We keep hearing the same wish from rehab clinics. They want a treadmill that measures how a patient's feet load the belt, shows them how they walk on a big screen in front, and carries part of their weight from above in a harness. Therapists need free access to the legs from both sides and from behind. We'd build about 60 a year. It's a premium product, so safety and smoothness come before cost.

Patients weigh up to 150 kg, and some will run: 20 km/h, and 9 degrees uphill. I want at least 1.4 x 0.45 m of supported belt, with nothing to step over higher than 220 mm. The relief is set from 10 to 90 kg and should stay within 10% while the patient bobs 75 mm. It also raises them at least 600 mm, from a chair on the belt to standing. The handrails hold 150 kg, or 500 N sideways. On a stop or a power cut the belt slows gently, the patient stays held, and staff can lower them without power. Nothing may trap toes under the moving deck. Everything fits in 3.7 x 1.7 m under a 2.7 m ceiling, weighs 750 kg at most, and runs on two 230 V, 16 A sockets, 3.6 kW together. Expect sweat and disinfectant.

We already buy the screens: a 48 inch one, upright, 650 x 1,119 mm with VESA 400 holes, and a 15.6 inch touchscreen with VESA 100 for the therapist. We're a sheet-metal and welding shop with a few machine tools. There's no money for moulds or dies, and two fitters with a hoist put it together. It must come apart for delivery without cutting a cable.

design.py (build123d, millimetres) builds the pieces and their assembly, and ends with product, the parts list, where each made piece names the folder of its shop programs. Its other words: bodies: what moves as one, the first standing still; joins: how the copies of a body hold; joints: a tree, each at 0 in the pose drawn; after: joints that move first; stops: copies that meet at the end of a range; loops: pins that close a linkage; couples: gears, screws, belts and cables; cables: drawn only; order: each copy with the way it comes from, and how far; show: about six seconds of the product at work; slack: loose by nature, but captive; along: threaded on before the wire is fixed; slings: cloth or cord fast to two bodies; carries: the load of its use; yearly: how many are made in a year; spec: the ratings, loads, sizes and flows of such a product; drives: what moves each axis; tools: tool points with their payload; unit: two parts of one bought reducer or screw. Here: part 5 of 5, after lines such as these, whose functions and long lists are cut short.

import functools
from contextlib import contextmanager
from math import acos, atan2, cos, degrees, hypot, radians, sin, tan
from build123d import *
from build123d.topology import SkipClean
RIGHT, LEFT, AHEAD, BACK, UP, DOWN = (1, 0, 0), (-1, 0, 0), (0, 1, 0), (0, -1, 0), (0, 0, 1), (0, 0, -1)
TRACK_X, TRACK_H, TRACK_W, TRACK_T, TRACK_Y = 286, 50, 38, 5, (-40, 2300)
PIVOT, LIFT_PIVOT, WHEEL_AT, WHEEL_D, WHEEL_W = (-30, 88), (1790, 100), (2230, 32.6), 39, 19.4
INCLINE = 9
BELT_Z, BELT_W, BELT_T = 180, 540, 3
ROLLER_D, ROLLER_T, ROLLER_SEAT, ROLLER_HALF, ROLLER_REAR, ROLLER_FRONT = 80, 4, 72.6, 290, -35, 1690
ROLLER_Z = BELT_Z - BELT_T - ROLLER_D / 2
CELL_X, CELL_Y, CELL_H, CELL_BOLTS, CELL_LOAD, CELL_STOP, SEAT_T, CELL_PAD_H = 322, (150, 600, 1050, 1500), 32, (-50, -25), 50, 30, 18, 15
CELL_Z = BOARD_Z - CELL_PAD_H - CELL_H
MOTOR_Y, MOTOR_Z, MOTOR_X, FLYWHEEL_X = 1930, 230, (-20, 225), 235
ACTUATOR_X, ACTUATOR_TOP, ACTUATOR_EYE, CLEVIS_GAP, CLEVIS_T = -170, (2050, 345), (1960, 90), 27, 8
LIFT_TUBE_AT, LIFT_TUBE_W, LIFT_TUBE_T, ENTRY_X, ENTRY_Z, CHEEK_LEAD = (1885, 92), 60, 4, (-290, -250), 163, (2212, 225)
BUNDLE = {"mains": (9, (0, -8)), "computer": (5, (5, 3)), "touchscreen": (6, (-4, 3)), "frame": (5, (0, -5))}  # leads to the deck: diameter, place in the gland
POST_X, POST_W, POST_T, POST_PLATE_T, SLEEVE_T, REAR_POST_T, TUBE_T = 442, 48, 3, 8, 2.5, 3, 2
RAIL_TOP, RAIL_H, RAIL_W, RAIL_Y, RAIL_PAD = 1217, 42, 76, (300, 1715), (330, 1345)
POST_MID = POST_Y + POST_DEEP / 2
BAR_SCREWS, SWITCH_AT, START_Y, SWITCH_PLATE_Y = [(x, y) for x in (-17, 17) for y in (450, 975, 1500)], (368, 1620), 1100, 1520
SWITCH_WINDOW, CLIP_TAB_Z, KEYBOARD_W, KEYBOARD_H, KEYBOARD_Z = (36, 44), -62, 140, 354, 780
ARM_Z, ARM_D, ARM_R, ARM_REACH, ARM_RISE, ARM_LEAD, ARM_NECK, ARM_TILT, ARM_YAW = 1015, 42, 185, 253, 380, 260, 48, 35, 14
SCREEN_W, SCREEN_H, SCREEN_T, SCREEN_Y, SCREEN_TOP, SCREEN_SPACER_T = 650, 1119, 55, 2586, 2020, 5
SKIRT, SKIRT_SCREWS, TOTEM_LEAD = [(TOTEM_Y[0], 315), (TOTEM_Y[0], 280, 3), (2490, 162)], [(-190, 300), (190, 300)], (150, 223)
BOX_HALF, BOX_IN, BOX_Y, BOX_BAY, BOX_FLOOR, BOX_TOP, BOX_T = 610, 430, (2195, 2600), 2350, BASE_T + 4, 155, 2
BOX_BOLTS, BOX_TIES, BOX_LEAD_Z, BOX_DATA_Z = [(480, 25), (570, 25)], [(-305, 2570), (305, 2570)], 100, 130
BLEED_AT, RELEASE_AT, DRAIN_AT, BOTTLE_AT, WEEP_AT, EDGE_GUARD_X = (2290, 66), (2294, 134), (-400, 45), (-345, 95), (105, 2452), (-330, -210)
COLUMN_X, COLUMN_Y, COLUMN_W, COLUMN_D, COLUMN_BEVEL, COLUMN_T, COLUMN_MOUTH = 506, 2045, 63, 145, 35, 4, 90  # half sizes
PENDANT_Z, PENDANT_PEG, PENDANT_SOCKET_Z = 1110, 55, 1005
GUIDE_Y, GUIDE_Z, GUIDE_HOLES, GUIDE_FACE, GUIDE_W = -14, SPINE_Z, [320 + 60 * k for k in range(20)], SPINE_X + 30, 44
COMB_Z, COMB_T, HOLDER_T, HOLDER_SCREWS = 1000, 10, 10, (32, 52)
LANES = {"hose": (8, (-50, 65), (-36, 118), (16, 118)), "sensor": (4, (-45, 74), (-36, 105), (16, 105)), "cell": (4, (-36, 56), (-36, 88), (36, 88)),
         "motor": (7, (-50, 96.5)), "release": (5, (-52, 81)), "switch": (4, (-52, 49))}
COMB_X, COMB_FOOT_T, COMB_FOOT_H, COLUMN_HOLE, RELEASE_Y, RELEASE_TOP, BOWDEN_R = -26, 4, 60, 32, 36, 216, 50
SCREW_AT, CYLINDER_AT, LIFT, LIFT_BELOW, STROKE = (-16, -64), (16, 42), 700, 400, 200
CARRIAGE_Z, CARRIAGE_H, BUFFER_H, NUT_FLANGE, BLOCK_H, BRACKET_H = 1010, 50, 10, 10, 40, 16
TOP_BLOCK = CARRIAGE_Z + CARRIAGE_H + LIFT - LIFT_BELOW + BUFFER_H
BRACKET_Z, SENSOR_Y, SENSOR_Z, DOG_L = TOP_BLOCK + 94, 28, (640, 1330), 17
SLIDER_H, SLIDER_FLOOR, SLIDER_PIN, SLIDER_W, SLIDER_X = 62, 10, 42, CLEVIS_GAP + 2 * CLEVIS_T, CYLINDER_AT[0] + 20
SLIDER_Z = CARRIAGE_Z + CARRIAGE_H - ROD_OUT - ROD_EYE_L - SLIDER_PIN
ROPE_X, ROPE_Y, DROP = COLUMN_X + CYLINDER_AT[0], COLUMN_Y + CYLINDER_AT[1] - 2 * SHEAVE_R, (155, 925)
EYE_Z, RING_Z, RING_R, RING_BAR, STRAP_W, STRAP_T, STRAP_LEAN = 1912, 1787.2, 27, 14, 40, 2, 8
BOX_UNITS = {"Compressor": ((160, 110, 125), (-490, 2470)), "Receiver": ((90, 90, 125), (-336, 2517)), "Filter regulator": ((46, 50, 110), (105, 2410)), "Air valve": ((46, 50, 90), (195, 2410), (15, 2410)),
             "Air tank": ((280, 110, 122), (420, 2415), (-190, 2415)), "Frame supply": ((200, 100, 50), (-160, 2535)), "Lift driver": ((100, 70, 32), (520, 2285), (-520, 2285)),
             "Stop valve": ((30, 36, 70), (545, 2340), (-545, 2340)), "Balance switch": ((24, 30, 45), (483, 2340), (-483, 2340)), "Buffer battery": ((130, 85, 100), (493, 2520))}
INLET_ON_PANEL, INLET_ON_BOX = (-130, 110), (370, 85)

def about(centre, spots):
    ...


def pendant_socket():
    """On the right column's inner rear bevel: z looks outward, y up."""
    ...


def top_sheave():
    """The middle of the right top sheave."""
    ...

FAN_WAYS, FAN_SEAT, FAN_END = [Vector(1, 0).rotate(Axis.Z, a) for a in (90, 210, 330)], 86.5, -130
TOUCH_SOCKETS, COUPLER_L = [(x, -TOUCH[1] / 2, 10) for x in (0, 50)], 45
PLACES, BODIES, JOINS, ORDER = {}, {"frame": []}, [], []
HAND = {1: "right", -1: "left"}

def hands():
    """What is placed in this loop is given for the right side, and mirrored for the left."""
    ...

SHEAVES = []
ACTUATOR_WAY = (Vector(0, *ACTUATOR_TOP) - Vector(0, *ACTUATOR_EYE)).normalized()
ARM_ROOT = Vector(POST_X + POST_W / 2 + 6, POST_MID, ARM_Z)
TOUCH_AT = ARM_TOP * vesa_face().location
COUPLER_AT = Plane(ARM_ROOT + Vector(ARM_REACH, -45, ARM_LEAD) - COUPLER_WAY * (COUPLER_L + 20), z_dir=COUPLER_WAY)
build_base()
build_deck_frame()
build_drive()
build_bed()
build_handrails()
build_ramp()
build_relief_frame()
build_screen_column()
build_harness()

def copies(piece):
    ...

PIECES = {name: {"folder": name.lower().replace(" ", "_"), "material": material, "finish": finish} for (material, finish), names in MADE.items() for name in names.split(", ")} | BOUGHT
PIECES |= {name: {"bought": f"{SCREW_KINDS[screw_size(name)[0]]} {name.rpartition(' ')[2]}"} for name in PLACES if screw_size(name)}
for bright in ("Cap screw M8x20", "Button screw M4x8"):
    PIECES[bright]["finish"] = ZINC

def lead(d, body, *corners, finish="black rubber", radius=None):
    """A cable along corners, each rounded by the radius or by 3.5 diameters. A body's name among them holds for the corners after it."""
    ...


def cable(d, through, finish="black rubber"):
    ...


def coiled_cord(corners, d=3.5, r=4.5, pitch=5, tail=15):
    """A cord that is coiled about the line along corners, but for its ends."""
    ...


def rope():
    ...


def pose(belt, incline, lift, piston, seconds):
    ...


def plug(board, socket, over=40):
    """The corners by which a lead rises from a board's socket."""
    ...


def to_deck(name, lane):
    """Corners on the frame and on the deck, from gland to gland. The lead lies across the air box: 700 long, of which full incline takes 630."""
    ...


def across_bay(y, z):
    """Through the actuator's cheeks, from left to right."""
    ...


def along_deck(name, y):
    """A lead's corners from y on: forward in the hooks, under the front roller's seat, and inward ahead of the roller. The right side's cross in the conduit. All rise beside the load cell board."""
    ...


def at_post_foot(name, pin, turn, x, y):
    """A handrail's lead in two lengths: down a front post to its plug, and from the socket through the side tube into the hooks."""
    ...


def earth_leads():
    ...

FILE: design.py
def screen_column_leads():
    ix, iz = INLET_ON_PANEL
    (mains, mains_on_deck), (data, data_on_deck) = to_deck("mains", 2410), to_deck("computer", 2380)
    return [lead(9, "frame", (ix, 2715, iz), (ix, 2635, iz), (90, 2635, iz - 30), (TOTEM_LEAD[0], 2675, iz), *mains, "deck", *mains_on_deck[:1], (ENTRY_X[0], 2170, ENTRY_Z), (-255, 2160, 215), across_bay(0, -11)[0], (-60, 2212, 214), (-60, 2212, 185)),  # mains to the filter
            lead(7, "frame", (ix + 15.5, 2730, iz + 20), (-70, 2730, iz + 20), (-35, 2730, iz + 20)),  # mains to the transformer
            lead(7, "frame", (40, 2700, 235), (40, 2700, 410)),  # computer's supply
            lead(7, "frame", (100, 2700, 235), (100, 2700, 300), (170, 2720, 380), (170, 2720, 700), (8, 2720, 820), (8, 2720, 990), (8, SCREEN_Y + SCREEN_T, 990)),  # screen's supply
            lead(6, "frame", (-8, 2720, 630), (-8, 2720, 1020), (-8, SCREEN_Y + SCREEN_T, 1020)),  # video
            lead(5, "frame", (-80, 2725, 630), (-80, 2725, 790), (-80, 2687, 790)),  # camera
            lead(5, "frame", (122, 2675, 410), (122, 2675, 360), (data[0][0], 2675, 300), *data, "deck", *data_on_deck, (-235, 2180, 200), *plug("Load cell board", "computer", 48)[::-1])]


def deck_leads():
    safety, logic = functools.partial(plug, "Safety board"), functools.partial(plug, "Load cell board")
    (ex, ez), = about((ENTRY_X[1], ENTRY_Z), [BUNDLE["frame"][1]])
    x, z = CELL_X - 10, CELL_Z + 18
    cells = [lead(5, "deck", (x, y - 65, z), (x, y - 90, z), *along_deck(f"cell {k}", y - 90), *logic(f"{HAND[s]} cell {k}", 82 - 7 * k)[::-1]) for s in hands() for k, y in enumerate(CELL_Y, 1)]
    return [*cells,
            lead(9, "deck", (-75, 2186, 185), (-75, 2186, 280), (-75, 2115, 280), (-75, 2115, 220)),  # filter to contactor
            lead(9, "deck", (-52.5, 2100, 205), (70, 2100, 205), (70, 2150, 245), (130, 2150, 245)),  # contactor to inverter
            lead(6, "deck", (-50, 2205, 170), (10, 2205, 170)),  # filter to 24 V supply
            lead(9, "deck", (230, 2112.5, 250), (230, 2050, 250), (140, 2025, 250)),  # belt motor
            lead(7, "deck", (130, 2135, 275), (-60, 2135, 275), (-100, 2080, 275), "actuator", (ACTUATOR_X + 35, 2060, 290)),  # incline motor, potentiometer and end switches
            lead(5, "deck", *safety("power", 75), *across_bay(11, 2), (50, 2223, 227), (50, 2223, 210)),  # 24 V
            lead(7, "deck", *safety("relay", 90), (-270, 2212, 228), *across_bay(0, 0), (-105, 2200, 305), (20, 2075, 305), (20, 2075, 260)),  # safety relay
            lead(4, "deck", *safety("contactor", 62), *across_bay(-12, 0), (-110, 2150, 240), (-85, 2085, 255), (-85, 2085, 220)),  # coil and mirror contact
            lead(4, "deck", *safety("inverter", 70), *across_bay(-7, 9), (130, 2205, 234)),  # run and safe torque off
            lead(4, "deck", *logic("inverter", 85), (-228, 2170, 237), *across_bay(3, 12), (130, 2215, 237)),  # speed and incline
            lead(4, "deck", *safety("logic", 30), *logic("power", 30)[::-1]),
            lead(5, "deck", *safety("brake", 50), (-228, 1900, 240), (-200, 1812, MOTOR_Z), (-40, 1812, MOTOR_Z), (-40, MOTOR_Y - 52, MOTOR_Z)),
            lead(4, "deck", *safety("fan", 40), (-222, MOTOR_Y, MOTOR_Z), (FAN_END, MOTOR_Y, MOTOR_Z)),
            lead(4, "deck", *logic("encoder", 60), (-190, 1824, MOTOR_Z), (-78, 1824, MOTOR_Z), (-78, MOTOR_Y - 25, MOTOR_Z)),
            lead(5, "frame", *plug("Relief board", "treadmill", 106), (0, 2480, 145), (0, 2380, 145), (0, 2365, BOX_DATA_Z), (0, 2325, BOX_DATA_Z), (90, 2325, BOX_DATA_Z), (90, 2325, 30),
                 "deck", (ex, 2325, 30), (ex, 2325, ez), (ex, 2215, ez), (-255, 2170, 200), *safety("frame", 48)[::-1])]  # both fall contacts, the frame's enable, 0 V and data, in a loop ahead of the deck


def lanyard():
    """From the safety key's eye to its clip, which the patient wears, and which is parked under the other rail."""
    (x, y), low, middle, curve = SWITCH_AT, 790, -51, 0.003
    hanging = [("deck", (u, y, low + curve * (u - middle) ** 2), (-1, 0, -2 * curve * (u - middle))) for u in range(300, -341, -80)]
    return cable(2.5, [("deck", (x, y, RAIL_TOP + 18), LEFT), ("deck", (RAIL_PAD[0], y, RAIL_TOP + 8), (-1, 0, -1)), *hanging, ("deck", (-x, y, RAIL_TOP - RAIL_H + CLIP_TAB_Z - 28), (-1, 0, 3))], "#c8202a plastic")


def handrail_leads():
    groove, root, leads = RAIL_TOP - RAIL_H + 6, ARM_ROOT + Vector(ARM_REACH, 0, 0), []
    for s in hands():
        post, deck = at_post_foot("switch", (3, -1), 12, 0, 3)
        leads += [lead(4, "deck", (*SWITCH_AT, RAIL_TOP - 34), (*SWITCH_AT, 1148), (398, POST_MID, 1148), (398, POST_MID, groove), (POST_X, POST_MID + 3, groove), *post),
                  lead(4, "deck", *deck, *plug("Safety board", "key" if s > 0 else "stop", 85)[::-1])]
    post, deck = at_post_foot("start", (3, -5.5), 17, 0, -2)
    leads += [lead(4, "deck", (POST_X, START_Y, RAIL_TOP - 28), (POST_X, START_Y + 4, groove), (POST_X, POST_MID - 2, groove), *post), lead(4, "deck", *deck, *plug("Load cell board", "start", 78)[::-1])]
    near, far = [COUPLER_AT.from_local_coords((0, 0, z)) for z in (0, COUPLER_L)]
    for d, (x, y, z), drop in zip((5, 4), TOUCH_SOCKETS, (80, 55)):  # data and 12 V, in one lead from the coupler on
        leads.append(lead(d, "deck", *[(TOUCH_AT * Pos(x, y - out, z + 4)).position for out in (18, drop)], near - COUPLER_AT.z_dir * 25, near))
    bend = [root + Vector(-ARM_R, 0, ARM_R) + Vector(sin(radians(a)), 0, -cos(radians(a))) * ARM_R for a in range(90, -1, -15)]
    (post, deck), (on_frame, on_deck) = at_post_foot("touchscreen", (-3.5, -2), 17, 8, 0), to_deck("touchscreen", 2392)
    return [*leads, lead(6, "deck", far, far + COUPLER_AT.z_dir * 20, root + Vector(0, 6, ARM_LEAD), *bend, (POST_X, POST_MID, ARM_Z), *post),
            lead(6, "deck", *deck, (-240, 1850, 255), (-235, 2170, 215), *on_deck[::-1], "frame", *on_frame[::-1], (on_frame[0][0], 2675, 290), (108, 2675, 355), (108, 2675, 410)), lanyard()]


def air_box_leads():
    ix, iz = INLET_ON_BOX
    hose, drain = [functools.partial(lead, d, "frame", finish="#24409a plastic") for d in (8, 4)]
    (vx, vz), (bx, bz), port = DRAIN_AT, BOTTLE_AT, BOX_Y[1] - 26
    return [lead(7, "frame", (ix, 2562, iz + 10), (ix, 2520, iz + 10), (-80, 2520, 110), (-80, 2520, 62)),  # mains to the 24 V supply
            lead(7, "frame", (ix, 2562, iz + 22), (ix, 2530, iz + 22), (300, 2556, 116), (-250, 2556, 116), (-290, 2580, 116), (-440, 2580, 116), (-440, 2550, 80), (-440, 2513, 80)),  # mains to the compressor
            lead(6, "frame", (-100, 2540, 62), (-100, 2540, 149), (460, 2540, 149), (460, 2540, 112)),  # supply to battery
            lead(5, "frame", (440, 2548, 112), (440, 2548, 134), (270, 2545, 134), (240, 2540, 84), (64, 2535, 84), *plug("Relief board", "power", 60)[::-1]),
            lead(6, "frame", (533, 2490, 112), (533, 2490, 150), (533, 2308, 150), (533, 2308, 44)),  # battery to the lift drivers
            lead(6, "frame", (470, 2490, 112), (470, 2490, 150), (-533, 2445, 150), (-533, 2308, 150), (-533, 2308, 44)),
            *[lead(4, "frame", *plug("Relief board", f"{word} valve", 45), (x, 2470, 45), (x, 2435, 45)) for word, (x, _) in zip(HAND.values(), BOX_UNITS["Air valve"][1:])],
            hose((-410, 2490, 105), (-372, 2490, 105)),  # compressor to receiver
            hose((-291, 2517, 105), (-255, 2517, 105), (-225, 2474, 105), (105, 2474, 105), (105, 2430, 105)),  # receiver to filter
            drain((-381, 2517, vz), (vx, 2517, vz), (vx, BOX_Y[1] - 36, vz)),  # receiver to its drain valve
            drain((vx + 10, port, vz), (bx - 28, port, vz), (bx - 28, port, bz), (bx - 10, port, bz)),  # drain valve to bottle
            drain((105, 2435, 22), (105, 2477, 22), (-275, 2477, 22), (-275, port, bz), (bx + 10, port, bz)),  # the filter's automatic drain to the bottle
            hose((82, 2410, 40), (38, 2410, 40)), hose((128, 2410, 40), (172, 2410, 40)),  # filter to valves
            hose((-4.4, 2415, 79), (-50, 2415, 79)), hose((214.4, 2415, 79), (280, 2415, 79))]  # valves to tanks

def column_leads():
    """Each lead leaves the air box by its own place in the column's hole and rises through the comb. Those to what moves turn over there, and hang in loops ahead of the cassette."""
    leads, blue = [], "#24409a plastic"

    def inside(*corners):
        return [corner if isinstance(corner, str) else (COLUMN_X + corner[0], COLUMN_Y + corner[1], corner[2]) for corner in corners]

    def enter(x, z, *rest):
        return inside((x, 180, BOX_LEAD_Z + z), (x, 105, BOX_LEAD_Z + z), *rest)

    def from_board(name, k, x, y):
        foot, top = plug("Relief board", name, 119)
        return [foot, top, (top[0], 2388 + 7 * k, 143), (x, 2388 + 7 * k, 143), (x, y, 143)]

    def from_driver(aside, z):
        return inside((aside, 225, 44), (aside, 225, BOX_LEAD_Z + z))

    def loop(name, over, low, body):
        _, riser, fixed, moving = LANES[name]
        return [(*riser, 200), (*riser, COMB_Z + over), (*fixed, COMB_Z + over), (*fixed, COMB_Z - 40), body, (*fixed, low), (*moving, low)]
    for s in hands():
        (length, *_), *tanks = BOX_UNITS["Air tank"]
        ((width, depth, height), (vx, vy), _), ((switch_w, switch_d, _), (bx, by), _) = BOX_UNITS["Stop valve"], BOX_UNITS["Balance switch"]
        word, tank_end, (ry, rz), (y, z) = HAND[s], abs(tanks[s < 0][0]) + length / 2, RELEASE_AT, BLEED_AT
        handle = [(BOX_HALF - 36, ry, rz + 3), (COLUMN_X, ry, rz + 3)] if s > 0 else [(36 - BOX_HALF, ry, rz - 3), (-505, ry, 118), (-460, 2368, 118), (465, 2368, 118), (COLUMN_X, 2300, 118)]
        release, lever = LANES["release"][1], (SCREW_AT[0], SCREW_AT[1] + RELEASE_Y)
        cx, port, motor, switch = CYLINDER_AT[0], CARRIAGE_Z + CARRIAGE_H + 17, LANES["motor"][1], LANES["switch"][1]
        hose, sensor, cell = [LANES[name][3] for name in ("hose", "sensor", "cell")]
        leads += [lead(8, "frame", (tank_end, 2415, 79), (tank_end + 32, 2415, 79), *[(420, 2392, z), (592, 2392, z)] * (s < 0), (592, vy, z), (vx + width / 2, vy, z), finish=blue),  # tank to stop valve
                  *[lead(4, "frame", (vx + dx, vy - depth / 2, z), (vx + dx, y + dy, z), (BOX_HALF - 36, y + dy, z), finish=blue) for dx, dy in ((-5, -4), (8, 4))],  # its cylinder's side and its tank's to the bleed valve
                  lead(4, "frame", (vx - width / 2, vy, 30), (bx + switch_w / 2, by, 30), finish=blue),  # both sides to the balance switch
                  lead(4, "frame", (vx + 8, vy + depth / 2, 30), (vx + 8, vy + 34, 30), (bx, vy + 34, 30), (bx, by + switch_d / 2, 30), finish=blue),
                  lead(4, "frame", (vx - width / 2, vy + 8, 48), (bx + switch_w / 2, by + 8, 48)),  # the switch lies in the valve's lead
                  lead(5, "frame", *handle, *inside(*[(0, along, BOX_LEAD_Z + 12) for along in (170, 115)], (*release, 160), (*release, 1760), (*lever, 1760), (*lever, BRACKET_Z + BRACKET_H + RELEASE_TOP)), radius=BOWDEN_R),  # Bowden cable to the lift's brake
                  lead(8, "frame", (vx - width / 2, vy, z), (COLUMN_X - 5, vy, z), (COLUMN_X - 5, 2275, BOX_LEAD_Z + 5), *enter(-5, 5, *loop("hose", 75, 770, "{} carriage"), (*hose, port), (cx, 86.5, port)), finish=blue),
                  lead(7, "frame", *from_driver(35, 5), *enter(5, 5, (*motor, 200), (*motor, 1500), (-44, motor[1], 1655), (-30, -48.4, 1655))),
                  lead(4, "frame", *from_board(f"{word} cell", 2, COLUMN_X - 9, 2310), *enter(-9, -3, *loop("cell", 30, 520, "{} slider"), (*cell, SLIDER_Z + 35), (4, 78, SLIDER_Z + 35), (4, 78, SLIDER_Z - 38), (4, 51.5, SLIDER_Z - 38))),
                  lead(4, "frame", *from_board(f"{word} sensor", 3, COLUMN_X + 9, 2310), *enter(9, -3, *loop("sensor", 35, 770, "{} carriage"), (*sensor, CARRIAGE_Z + 25), (0, 100, port), (0, 100, 1200), (0, 72, 1200))),
                  lead(4, "frame", *from_board(f"{word} driver", 4, 524, 2308), (524, 2308, 44)),
                  lead(4, "frame", *from_board(f"{word} stop valve", 5, vx, vy), (vx, vy, BOX_FLOOR + height)),
                  *[lead(4, "frame", *from_driver(-30 + 10 * k, -8), *enter(-5 + 5 * k, -8, *[(*riser, up) for up in (200, top - 150)], (-41, 47, top - 100), (-41, SENSOR_Y, top - 60), (-41, SENSOR_Y, top - 20)))
                    for k, (riser, top) in enumerate(zip(((-46, 47), switch), SENSOR_Z))]]
        if s > 0:
            behind, socket, plugged = [pendant_socket().from_local_coords(spot) for spot in ((0, 0, -36), (0, 0, -16), (0, -26, 15))]
            leads += [lead(4, "frame", *from_board("pendant", 6, COLUMN_X + 3, 2310), *enter(5, -8, (48, 85, 170), (48, -95, 170), (behind.X, behind.Y, 300), tuple(behind), tuple(socket))),
                      coiled_cord(inside(tuple(plugged), (plugged.X, plugged.Y, 900), (-62, -158, 790), (0, -166, 790), (0, -157, 900), (0, -157, PENDANT_Z - 112)))]  # the pendant's cord
    return leads


# Supply rails
#   Treadmill, 230 V 16 A: inlet with breaker > filter > contactor > inverter (2.2 kW) > belt motor (3 x 230 V, 7.5 A, 15 A peak) and incline actuator (0.8 A, potentiometer and end switches back to the inverter).
#   Isolated 230 V 1.7 A: transformer > computer and screen. The computer gives 12 V 2.5 A and data to the touchscreen and the camera.
#   Deck, 24 V 4.2 A, buffered for 4 s: deck supply > safety board (fuse 3 A) > safety relay (0.17 A), contactor coil (0.15 A), brake (1.05 A), motor fan (0.5 A), the inverter's inputs and the load cell board.
#   Load cell board, 5 V 0.5 A: eight cells, belt encoder, start button, RS-485 to the inverter, the computer and the relief board. It moves the incline only up to 5 km/h.
#   Relief frame, 230 V 2.6 A: inlet with breaker > compressor (with its pressure switch) and frame supply (14.6 A).
#   Frame, 24 V 25 A: frame supply > buffer battery > two lift drivers (4.2 A, 10 A peak each; motor, brake, encoder and both end switches) and the relief board. Brake resistors take what lowering gives back.
#   Relief board, with a fuse each: controller and fall contacts (1.1 A); two air valves (0 to 10 V) and two piston sensors (0.5 A); the pendant (0.1 A). It reads two rope cells, and talks RS-485 to the drivers. It shares its 0 V with the deck.
#   Each stop valve (0.13 A) draws on the safety relay's ENABLE, through its balance switch and a transistor of the relief board.
#   Plugs on the boards are JST XH, PH and VH. On each board only leads of one kind share a series and pin count, so that no supply reaches a wrong pin.
#   Earth: bay floor, hood, box floor, box lid, screen column and back panel each have a wire to a stud of their own.
#   Air, 7 bar: compressor > receiver > filter regulator > two valves > a 2 l tank each > stop valve > the rod side of each cylinder. Filter and receiver drain into a bottle outside the box.
#   The valves set the mean relief and are unpowered between trims, so each tank is its cylinder's air spring: a bob of 75 mm spends no air, and changes the relief by 6% each way at full load, 11% at 100 N a rope.
#   The lifts keep each piston 30 below its middle, so that a patient sinks to 70 below the middle of the bob at most, once the stop valves are shut.
# Stop chain: stop button, safety key and fall contacts lie in series in both channels of the safety relay, which latches until the start button is pressed with the contactor open.
#   At once it takes the lifts' torque, sets their brakes and shuts the stop valves, so that the ropes are held; and the inverter ramps the belt down at 2 m/s2 or less.
# Reset moves nothing: the stop valves stay shut until a new session is started on the touchscreen. The air valves, which the stop leaves powered, then bring each tank to its cylinder's pressure.
#   Only within 0.2 bar, or 33 N, does the balance switch let the stop valve open; the relief is then ramped to its setting.
# Release: no key or wire opens a lift's brake after a stop. The red handle on the air box pulls both brakes' levers, needs no power, and sets them again when let go.
#   Each motor then works into its driver's brake resistor, and lets 150 kg down at 12 mm/s. The red valves vent cylinder and tank by hand.
# Transport: each front post unplugs at its foot, and every other lead between two modules at its board or unit. Hooks, comb and holders are open at one side, glands and grommets are slit, and each hole passes its leads' plugs, so that no wire is cut.
CABLES = [rope() for s in hands()] + screen_column_leads() + deck_leads() + handrail_leads() + air_box_leads() + column_leads() + earth_leads()

if __name__ == "__main__":
    assembly = Compound(children=[
        *copies("Base plate"),  # Base plate
        *copies("Middle bar"),  # Middle bar
        *copies("Rear bar"),  # Rear bar
        *copies("Track"),  # Track
        *copies("Pivot lug"),  # Pivot lug
        *copies("Pivot bush"),  # Pivot bush
        *copies("Lift tube"),  # Lift tube
        *copies("Lift lug"),  # Lift lug
        *copies("Lift arm"),  # Lift arm
        *copies("Lift wheel"),  # Lift wheel
        *copies("Wheel bush"),  # Wheel bush
        *copies("Wheel bolt"),  # Wheel bolt
        *copies("Thin nut M12"),  # Thin nut M12
        *copies("Front tube"),  # Front tube
        *copies("Actuator cheek"),  # Actuator cheek
        *copies("Cross tube"),  # Cross tube
        *copies("Bay floor"),  # Bay floor
        *copies("Conduit"),  # Conduit
        *copies("Side tube right"),  # Side tube right
        *copies("Tube cap"),  # Tube cap
        *copies("Tension plate"),  # Tension plate
        *copies("Pivot boss"),  # Pivot boss
        *copies("Rear post pad"),  # Rear post pad
        *copies("Front post pad"),  # Front post pad
        *copies("Rear roller guide"),  # Rear roller guide
        *copies("Front roller seat"),  # Front roller seat
        *copies("Cell seat"),  # Cell seat
        *copies("Side tube left"),  # Side tube left
        *copies("Jack lug"),  # Jack lug
        *copies("Rivet nut M8"),  # Rivet nut M8
        *copies("Mains gland"),  # Mains gland
        *copies("Signal gland"),  # Signal gland
        *copies("Cable bush 22x5"),  # Cable bush 22x5
        *copies("Post socket"),  # Post socket
        *copies("Lead hook"),  # Lead hook
        *copies("Tie mount"),  # Tie mount
        *copies("Rivet nut M4"),  # Rivet nut M4
        *copies("Rivet nut M5"),  # Rivet nut M5
        *copies("Thin nut M8"),  # Thin nut M8
        *copies("Hexagon bolt M8x30"),  # Hexagon bolt M8x30
        *copies("Incline actuator"),  # Incline actuator
        *copies("Incline rod"),  # Incline rod
        *copies("Clevis pin"),  # Clevis pin
        *copies("E clip"),  # E clip
        *copies("Pivot bolt"),  # Pivot bolt
        *copies("Belt motor"),  # Belt motor
        *copies("Belt motor rotor"),  # Belt motor rotor
        *copies("Motor key"),  # Motor key
        *copies("Flywheel"),  # Flywheel
        *copies("End washer"),  # End washer
        *copies("Cap screw M8x20"),  # Cap screw M8x20
        *copies("Belt brake"),  # Belt brake
        *copies("Cap screw M5x50"),  # Cap screw M5x50
        *copies("Belt encoder"),  # Belt encoder
        *copies("Cap screw M4x10"),  # Cap screw M4x10
        *copies("Motor fan"),  # Motor fan
        *copies("Cap screw M4x16"),  # Cap screw M4x16
        *copies("Washer M8"),  # Washer M8
        *copies("Cap screw M8x30"),  # Cap screw M8x30
        *copies("Hexagon bolt M8x40"),  # Hexagon bolt M8x40
        *copies("Belt pan"),  # Belt pan
        *copies("Roller tube"),  # Roller tube
        *copies("Drive hub"),  # Drive hub
        *copies("Roller hub"),  # Roller hub
        *copies("Front shaft"),  # Front shaft
        *copies("Roller bearing inner"),  # Roller bearing inner
        *copies("Roller bearing outer"),  # Roller bearing outer
        *copies("Circlip"),  # Circlip
        *copies("Cap screw M8x40"),  # Cap screw M8x40
        *copies("Rear shaft"),  # Rear shaft
        *copies("Hexagon bolt M8x75"),  # Hexagon bolt M8x75
        *copies("Ribbed belt"),  # Ribbed belt
        *copies("Belt guard"),  # Belt guard
        *copies("Button screw M4x12"),  # Button screw M4x12
        *copies("Flywheel guard"),  # Flywheel guard
        *copies("Button screw M4x10"),  # Button screw M4x10
        *copies("Load cell"),  # Load cell
        *copies("Cap screw M10x45"),  # Cap screw M10x45
        *copies("Cell pad"),  # Cell pad
        *copies("Running board"),  # Running board
        *copies("Board facing"),  # Board facing
        *copies("Countersunk screw M10x60"),  # Countersunk screw M10x60
        *copies("Walking belt"),  # Walking belt
        *copies("Inverter"),  # Inverter
        *copies("Cap screw M4x8"),  # Cap screw M4x8
        *copies("Deck supply"),  # Deck supply
        *copies("Contactor"),  # Contactor
        *copies("Mains filter"),  # Mains filter
        *copies("Safety relay"),  # Safety relay
        *copies("Earth lug"),  # Earth lug
        *copies("Board spacer"),  # Board spacer
        *copies("Load cell board"),  # Load cell board
        *copies("Cap screw M3x6"),  # Cap screw M3x6
        *copies("Safety board"),  # Safety board
        *copies("Hood"),  # Hood
        *copies("Drip tray"),  # Drip tray
        *copies("Drain tube"),  # Drain tube
        *copies("Hood cheek"),  # Hood cheek
        *copies("Hood band"),  # Hood band
        *copies("Hood lip"),  # Hood lip
        *copies("Nut M4"),  # Nut M4
        *copies("Button screw M5x12"),  # Button screw M5x12
        *copies("Foot rail"),  # Foot rail
        *copies("Rear guard"),  # Rear guard
        *copies("Guard pad"),  # Guard pad
        *copies("Post plug"),  # Post plug
        *copies("Button screw M4x20"),  # Button screw M4x20
        *copies("Post inner plate"),  # Post inner plate
        *copies("Post rear strip"),  # Post rear strip
        *copies("Post front strip"),  # Post front strip
        *copies("Post sleeve"),  # Post sleeve
        *copies("Post head"),  # Post head
        *copies("Post outer plate"),  # Post outer plate
        *copies("Arm backing"),  # Arm backing
        *copies("Keyboard cradle"),  # Keyboard cradle
        *copies("Post foot"),  # Post foot
        *copies("Post knee"),  # Post knee
        *copies("Upper post facing"),  # Upper post facing
        *copies("Countersunk screw M4x16"),  # Countersunk screw M4x16
        *copies("Lower post facing"),  # Lower post facing
        *copies("Cap screw M10x70"),  # Cap screw M10x70
        *copies("Cap screw M10x20"),  # Cap screw M10x20
        *copies("Rear post"),  # Rear post
        *copies("Rear post plug"),  # Rear post plug
        *copies("Rear post plate"),  # Rear post plate
        *copies("Rear post cheek"),  # Rear post cheek
        *copies("Tube plug"),  # Tube plug
        *copies("Rail bar"),  # Rail bar
        *copies("Countersunk screw M8x20"),  # Countersunk screw M8x20
        *copies("Handrail right"),  # Handrail right
        *copies("Switch plate"),  # Switch plate
        *copies("Key switch"),  # Key switch
        *copies("Switch nut"),  # Switch nut
        *copies("Wood screw 3x16"),  # Wood screw 3x16
        *copies("Switch box"),  # Switch box
        *copies("Wood screw 4x20"),  # Wood screw 4x20
        *copies("Safety key"),  # Safety key
        *copies("Magnet"),  # Magnet
        *copies("Start button"),  # Start button
        *copies("Wood screw 5x35"),  # Wood screw 5x35
        *copies("Arm flange"),  # Arm flange
        *copies("Touchscreen arm"),  # Touchscreen arm
        *copies("Touchscreen plate"),  # Touchscreen plate
        *copies("Cable bush 24x17"),  # Cable bush 24x17
        *copies("Cable bush 16x6"),  # Cable bush 16x6
        *copies("Button screw M6x16"),  # Button screw M6x16
        *copies("Touchscreen"),  # Touchscreen
        *copies("Touch panel"),  # Touch panel
        *copies("Cap screw M4x12"),  # Cap screw M4x12
        *copies("Touchscreen plug"),  # Touchscreen plug
        *copies("Lead coupler"),  # Lead coupler
        *copies("Keyboard"),  # Keyboard
        *copies("Handrail left"),  # Handrail left
        *copies("Stop button"),  # Stop button
        *copies("Lanyard clip"),  # Lanyard clip
        *copies("Blanking disc"),  # Blanking disc
        *copies("Button screw M6x12"),  # Button screw M6x12
        *copies("Ramp"),  # Ramp
        *copies("Ramp cheek"),  # Ramp cheek
        *copies("Ramp rib"),  # Ramp rib
        *copies("Tread"),  # Tread
        *copies("Cap screw M8x12"),  # Cap screw M8x12
        *copies("Box floor"),  # Box floor
        *copies("Box front"),  # Box front
        *copies("Box rear"),  # Box rear
        *copies("Box side right"),  # Box side right
        *copies("Box side left"),  # Box side left
        *copies("Lid post"),  # Lid post
        *copies("Box gland"),  # Box gland
        *copies("Cable bush 36x4"),  # Cable bush 36x4
        *copies("Rubber foot"),  # Rubber foot
        *copies("Column foot"),  # Column foot
        *copies("Tapped cheek"),  # Tapped cheek
        *copies("Sheave cheek"),  # Sheave cheek
        *copies("Column right"),  # Column right
        *copies("Column front right"),  # Column front right
        *copies("Column cap"),  # Column cap
        *copies("Cable bush 32x6"),  # Cable bush 32x6
        *copies("Pendant socket"),  # Pendant socket
        *copies("Cap screw M5x6"),  # Cap screw M5x6
        *copies("Cable comb"),  # Cable comb
        *copies("Sheave"),  # Sheave
        *copies("Sheave bearing inner"),  # Sheave bearing inner
        *copies("Sheave bearing outer"),  # Sheave bearing outer
        *copies("Sheave bush"),  # Sheave bush
        *copies("Sheave collar"),  # Sheave collar
        *copies("Cap screw M10x50"),  # Cap screw M10x50
        *copies("Keeper sleeve"),  # Keeper sleeve
        *copies("Cap screw M6x45"),  # Cap screw M6x45
        *copies("Spine right"),  # Spine right
        *copies("Guide rail"),  # Guide rail
        *copies("Guide block"),  # Guide block
        *copies("Cap screw M5x20"),  # Cap screw M5x20
        *copies("End switch"),  # End switch
        *copies("Countersunk screw M4x20"),  # Countersunk screw M4x20
        *copies("Carriage plate"),  # Carriage plate
        *copies("Cap screw M5x18"),  # Cap screw M5x18
        *copies("Ball screw"),  # Ball screw
        *copies("Ball nut"),  # Ball nut
        *copies("Carriage right"),  # Carriage right
        *copies("Switch dog"),  # Switch dog
        *copies("Buffer"),  # Buffer
        *copies("Bearing block"),  # Bearing block
        *copies("Small bearing inner"),  # Small bearing inner
        *copies("Small bearing outer"),  # Small bearing outer
        *copies("Thrust bearing inner"),  # Thrust bearing inner
        *copies("Thrust bearing outer"),  # Thrust bearing outer
        *copies("Bearing cover"),  # Bearing cover
        *copies("Spacer"),  # Spacer
        *copies("Lock nut"),  # Lock nut
        *copies("Coupling"),  # Coupling
        *copies("Cap screw M5x25"),  # Cap screw M5x25
        *copies("Motor bracket"),  # Motor bracket
        *copies("Lift motor"),  # Lift motor
        *copies("Lift motor shaft"),  # Lift motor shaft
        *copies("Cap screw M4x20"),  # Cap screw M4x20
        *copies("Countersunk screw M6x20"),  # Countersunk screw M6x20
        *copies("Air cylinder"),  # Air cylinder
        *copies("Piston rod"),  # Piston rod
        *copies("Cap screw M8x60"),  # Cap screw M8x60
        *copies("Thin nut M16"),  # Thin nut M16
        *copies("Rod eye"),  # Rod eye
        *copies("Slider right"),  # Slider right
        *copies("Rope cell"),  # Rope cell
        *copies("Cap screw M10x25"),  # Cap screw M10x25
        *copies("Rope socket"),  # Rope socket
        *copies("Slider pin"),  # Slider pin
        *copies("Slider clip"),  # Slider clip
        *copies("Carriage holder"),  # Carriage holder
        *copies("Button screw M4x14"),  # Button screw M4x14
        *copies("Slider holder"),  # Slider holder
        *copies("Floor beam right"),  # Floor beam right
        *copies("Bolt bar"),  # Bolt bar
        *copies("Beam cap"),  # Beam cap
        *copies("Beam end"),  # Beam end
        *copies("Floor strip"),  # Floor strip
        *copies("Cap screw M12x25"),  # Cap screw M12x25
        *copies("Arch outer plate"),  # Arch outer plate
        *copies("Axle boss"),  # Axle boss
        *copies("Keeper pin"),  # Keeper pin
        *copies("Arch top strip"),  # Arch top strip
        *copies("Arch low strip right"),  # Arch low strip right
        *copies("Arch inner plate"),  # Arch inner plate
        *copies("Axle sleeve"),  # Axle sleeve
        *copies("Arch flange"),  # Arch flange
        *copies("Root sheave"),  # Root sheave
        *copies("Long spacer"),  # Long spacer
        *copies("Button screw M10x60"),  # Button screw M10x60
        *copies("Column left"),  # Column left
        *copies("Column front left"),  # Column front left
        *copies("Spine left"),  # Spine left
        *copies("Carriage left"),  # Carriage left
        *copies("Slider left"),  # Slider left
        *copies("Floor beam left"),  # Floor beam left
        *copies("Arch low strip left"),  # Arch low strip left
        *copies("Crossbeam"),  # Crossbeam
        *copies("Crossbeam end"),  # Crossbeam end
        *copies("Pulley plate"),  # Pulley plate
        *copies("Bracket base"),  # Bracket base
        *copies("Cap screw M8x16"),  # Cap screw M8x16
        *copies("Cap screw M10x16"),  # Cap screw M10x16
        *copies("Arch facing"),  # Arch facing
        *copies("Badge"),  # Badge
        *copies("Column cover"),  # Column cover
        *copies("Column pane"),  # Column pane
        *copies("Button screw M4x6"),  # Button screw M4x6
        *copies("Pendant"),  # Pendant
        *copies("Compressor"),  # Compressor
        *copies("Washer screw M4x6"),  # Washer screw M4x6
        *copies("Receiver"),  # Receiver
        *copies("Filter regulator"),  # Filter regulator
        *copies("Air valve"),  # Air valve
        *copies("Air tank"),  # Air tank
        *copies("Frame supply"),  # Frame supply
        *copies("Lift driver"),  # Lift driver
        *copies("Stop valve"),  # Stop valve
        *copies("Balance switch"),  # Balance switch
        *copies("Buffer battery"),  # Buffer battery
        *copies("Relief board"),  # Relief board
        *copies("Mains inlet"),  # Mains inlet
        *copies("Bleed valve"),  # Bleed valve
        *copies("Release handle"),  # Release handle
        *copies("Drain bottle"),  # Drain bottle
        *copies("Box lid"),  # Box lid
        *copies("Edge guard"),  # Edge guard
        *copies("Button screw M5x10"),  # Button screw M5x10
        *copies("Screen column foot"),  # Screen column foot
        *copies("Screen column"),  # Screen column
        *copies("Camera shelf"),  # Camera shelf
        *copies("Screen housing"),  # Screen housing
        *copies("Screen spacer"),  # Screen spacer
        *copies("Housing rib"),  # Housing rib
        *copies("Housing side"),  # Housing side
        *copies("Housing stay"),  # Housing stay
        *copies("Button screw M4x8"),  # Button screw M4x8
        *copies("Camera bezel"),  # Camera bezel
        *copies("Screen column gland"),  # Screen column gland
        *copies("Camera"),  # Camera
        *copies("Cap screw M6x10"),  # Cap screw M6x10
        *copies("Screen"),  # Screen
        *copies("Screen panel"),  # Screen panel
        *copies("Cap screw M8x120"),  # Cap screw M8x120
        *copies("Back panel"),  # Back panel
        *copies("Computer"),  # Computer
        *copies("Transformer"),  # Transformer
        *copies("Skirt"),  # Skirt
        *copies("Cable bush 50x4"),  # Cable bush 50x4
        *copies("Snap hook"),  # Snap hook
        *copies("Hook gate"),  # Hook gate
        *copies("Rope eye"),  # Rope eye
        *copies("Vest"),  # Vest
        *copies("Vest binding"),  # Vest binding
        *copies("Belt buckle"),  # Belt buckle
        *copies("Belt tongue"),  # Belt tongue
        *copies("Vest belt"),  # Vest belt
        *copies("Grip strip"),  # Grip strip
        *copies("Harness ring"),  # Harness ring
        *copies("Buckle"),  # Buckle
        *copies("Buckle tongue"),  # Buckle tongue
        *copies("Back strap"),  # Back strap
        *copies("Shoulder strap"),  # Shoulder strap
        *copies("Shoulder pad"),  # Shoulder pad
        *copies("Strap slide"),  # Strap slide
        *copies("Leg strap"),  # Leg strap
        *copies("Leg pad"),  # Leg pad
        *copies("Shoulder strap left"),  # Shoulder strap left
    ])

X_AXIS = [1, 0, 0]
LOWEST = -LIFT_BELOW - STROKE / 2
product = {
    "name": "Gait rehabilitation treadmill with twin-arch weight relief",
    "yearly": 60,
    "pieces": PIECES,
    "bodies": BODIES,
    "joins": JOINS,
    "joints": [
        {"name": "incline", "type": "hinge", "on": "frame", "moves": "deck", "at": [0, *PIVOT], "axis": X_AXIS, "range": [0, INCLINE]},
        {"name": "lifting frame", "type": "hinge", "on": "deck", "moves": "lifting frame", "at": [0, *LIFT_PIVOT], "axis": X_AXIS, "range": [-54, 0]},
        {"name": "actuator swing", "type": "hinge", "on": "deck", "moves": "actuator", "at": [ACTUATOR_X, *ACTUATOR_TOP], "axis": X_AXIS, "range": [-5, 3]},
        {"name": "actuator stroke", "type": "slide", "on": "actuator", "moves": "actuator rod", "at": [ACTUATOR_X, *ACTUATOR_EYE], "axis": list(-ACTUATOR_WAY), "range": [0, 150]},
        {"name": "belt", "type": "hinge", "on": "deck", "moves": "front roller", "at": [0, ROLLER_FRONT, ROLLER_Z], "axis": X_AXIS},
        {"name": "rear roller", "type": "hinge", "on": "deck", "moves": "rear roller", "at": [0, ROLLER_REAR, ROLLER_Z], "axis": X_AXIS},
        {"name": "belt rotor", "type": "hinge", "on": "deck", "moves": "belt rotor", "at": [0, MOTOR_Y, MOTOR_Z], "axis": X_AXIS},
        *[joint for s, word in HAND.items() for joint in (
            {"name": f"{word} lift", "type": "slide", "on": "frame", "moves": f"{word} carriage", "at": [s * (COLUMN_X + GUIDE_FACE), COLUMN_Y + GUIDE_Y, CARRIAGE_Z], "axis": UP, "range": [-LIFT_BELOW, LIFT - LIFT_BELOW], "after": {f"{word} piston": 0}},
            {"name": f"{word} spindle", "type": "hinge", "on": "frame", "moves": f"{word} spindle", "at": [s * (COLUMN_X + SCREW_AT[0]), COLUMN_Y + SCREW_AT[1], TOP_BLOCK], "axis": UP},
            {"name": f"{word} piston", "type": "slide", "on": f"{word} carriage", "moves": f"{word} piston", "at": [s * ROPE_X, COLUMN_Y + CYLINDER_AT[1], CARRIAGE_Z], "axis": UP, "range": [-STROKE / 2, STROKE / 2]},
            # The slider moves by the carriage's travel plus the piston's. Roped 1:1 round the foot sheave, the hook rises with it.
            {"name": f"{word} slider", "type": "slide", "on": "frame", "moves": f"{word} slider", "at": [s * (COLUMN_X + GUIDE_FACE), COLUMN_Y + GUIDE_Y, SLIDER_Z], "axis": UP, "range": [LOWEST, LOWEST + LIFT + STROKE]},
            {"name": f"{word} rope", "type": "cord", "on": "frame", "moves": f"{word} hook", "at": [s * DROP[0], DROP[1], top_sheave().Z], "axis": DOWN, "range": [-LOWEST - LIFT - STROKE, -LOWEST]})],
        {"name": "harness", "type": "hinge", "on": "left hook", "moves": "harness", "at": [RING_BAR * sin(radians(STRAP_LEAN)) - DROP[0], DROP[1], RING_Z - RING_BAR * cos(radians(STRAP_LEAN))],
         "axis": [cos(radians(STRAP_LEAN)), 0, sin(radians(STRAP_LEAN))], "slack": True},
        *[{"name": name, "type": "hinge", "on": "frame", "moves": name, "at": spot, "axis": axis} for name, spot, axis in SHEAVES]],
    "loops": [{"between": ["actuator rod", "lifting frame"], "at": [ACTUATOR_X, *ACTUATOR_EYE], "axis": X_AXIS},
              {"between": ["frame", "lifting frame"], "type": "slot", "at": [TRACK_X + 29, *WHEEL_AT], "axis": X_AXIS, "along": AHEAD},
              *[{"between": [f"{word} piston", f"{word} slider"], "at": [s * ROPE_X, COLUMN_Y + CYLINDER_AT[1], SLIDER_Z + SLIDER_PIN], "axis": AHEAD} for s, word in HAND.items()]],
    "couples": [{"follows": "belt rotor", "drive": "belt", "between": ["Flywheel-1", "Drive hub-1"], "belt": "Ribbed belt-1"},
                {"follows": "rear roller", "drive": "belt", "between": ["Roller tube-2", "Roller tube-1"], "belt": "Walking belt-1"},
                *[couple for k, word in enumerate(HAND.values(), 1) for couple in (
                    {"follows": f"{word} spindle", "drive": f"{word} lift", "ratio": -360 / 5, "between": [f"Ball screw-{k}", f"Ball nut-{k}"], "unit": True},
                    {"follows": f"{word} rope", "drive": f"{word} slider", "ratio": -1, "cable": True})]],
    "stops": [{"joint": f"{word} lift", "at": end, "between": pair} for k, word in enumerate(HAND.values(), 1)
              for end, pair in ((-LIFT_BELOW, [f"Ball nut-{k}", f"Buffer-{2 * k - 1}"]), (LIFT - LIFT_BELOW, [f"Carriage {word}-1", f"Buffer-{2 * k}"]))],
    "slings": [["Shoulder strap-1", "harness", "right hook"]],
    "drives": [{"joint": "belt", "by": ["Belt motor-1", "Belt motor rotor-1"], "rated": 14, "peak": 28, "speed": 7400, "brake": True},  # 6.6 N m x 2.2; 20 km/h
               {"joint": "incline", "by": ["Incline actuator-1", "Incline rod-1"], "rated": 6700, "peak": 6700, "speed": 0.3, "brake": True},
               *[drive for k, word in enumerate(HAND.values(), 1) for drive in (
                   {"joint": f"{word} lift", "by": [f"Lift motor-{k}", f"Lift motor shaft-{k}"], "rated": 1500, "peak": 3000, "speed": 50, "brake": True},  # 1.4 N m on a lead of 5
                   {"joint": f"{word} piston", "by": [f"Air cylinder-{k}", f"Piston rod-{k}"], "rated": 980, "peak": 980, "speed": 500})]],  # 6 bar on the rod side
    "tools": [{"on": f"Harness ring-{k}", "at": [s * DROP[0], DROP[1], RING_Z], "payload_kg": 75} for k, s in enumerate(HAND, 1)] + [{"on": "Running board-1", "at": [0, DROP[1], BELT_Z], "payload_kg": 150}],
    "carries": [{"on": on, "newtons": 1500} for on in (["Running board-1"], ["Harness ring-1", "Harness ring-2"], ["Handrail right-1", "Handrail left-1"])],
    "cables": CABLES,
    "order": ORDER,
    "show": [pose(0, 0, -380, 0, 1), pose(0, 0, 0, 0, 1),
             *[pose(360 * k, 2.25 * max(k - 2, 0), 38 * max(k - 2, 0), 55 * (-1) ** k, 0.5) | {"steady": True} for k in range(1, 7)],
             pose(2880, 0, 0, 0, 1.5)],
    "spec": {"grams": 570000, "volts": 230, "watts": 3600, "mates": [["Screen housing-1", "VESA 400"], ["Touchscreen plate-1", "VESA 100"]]},
}
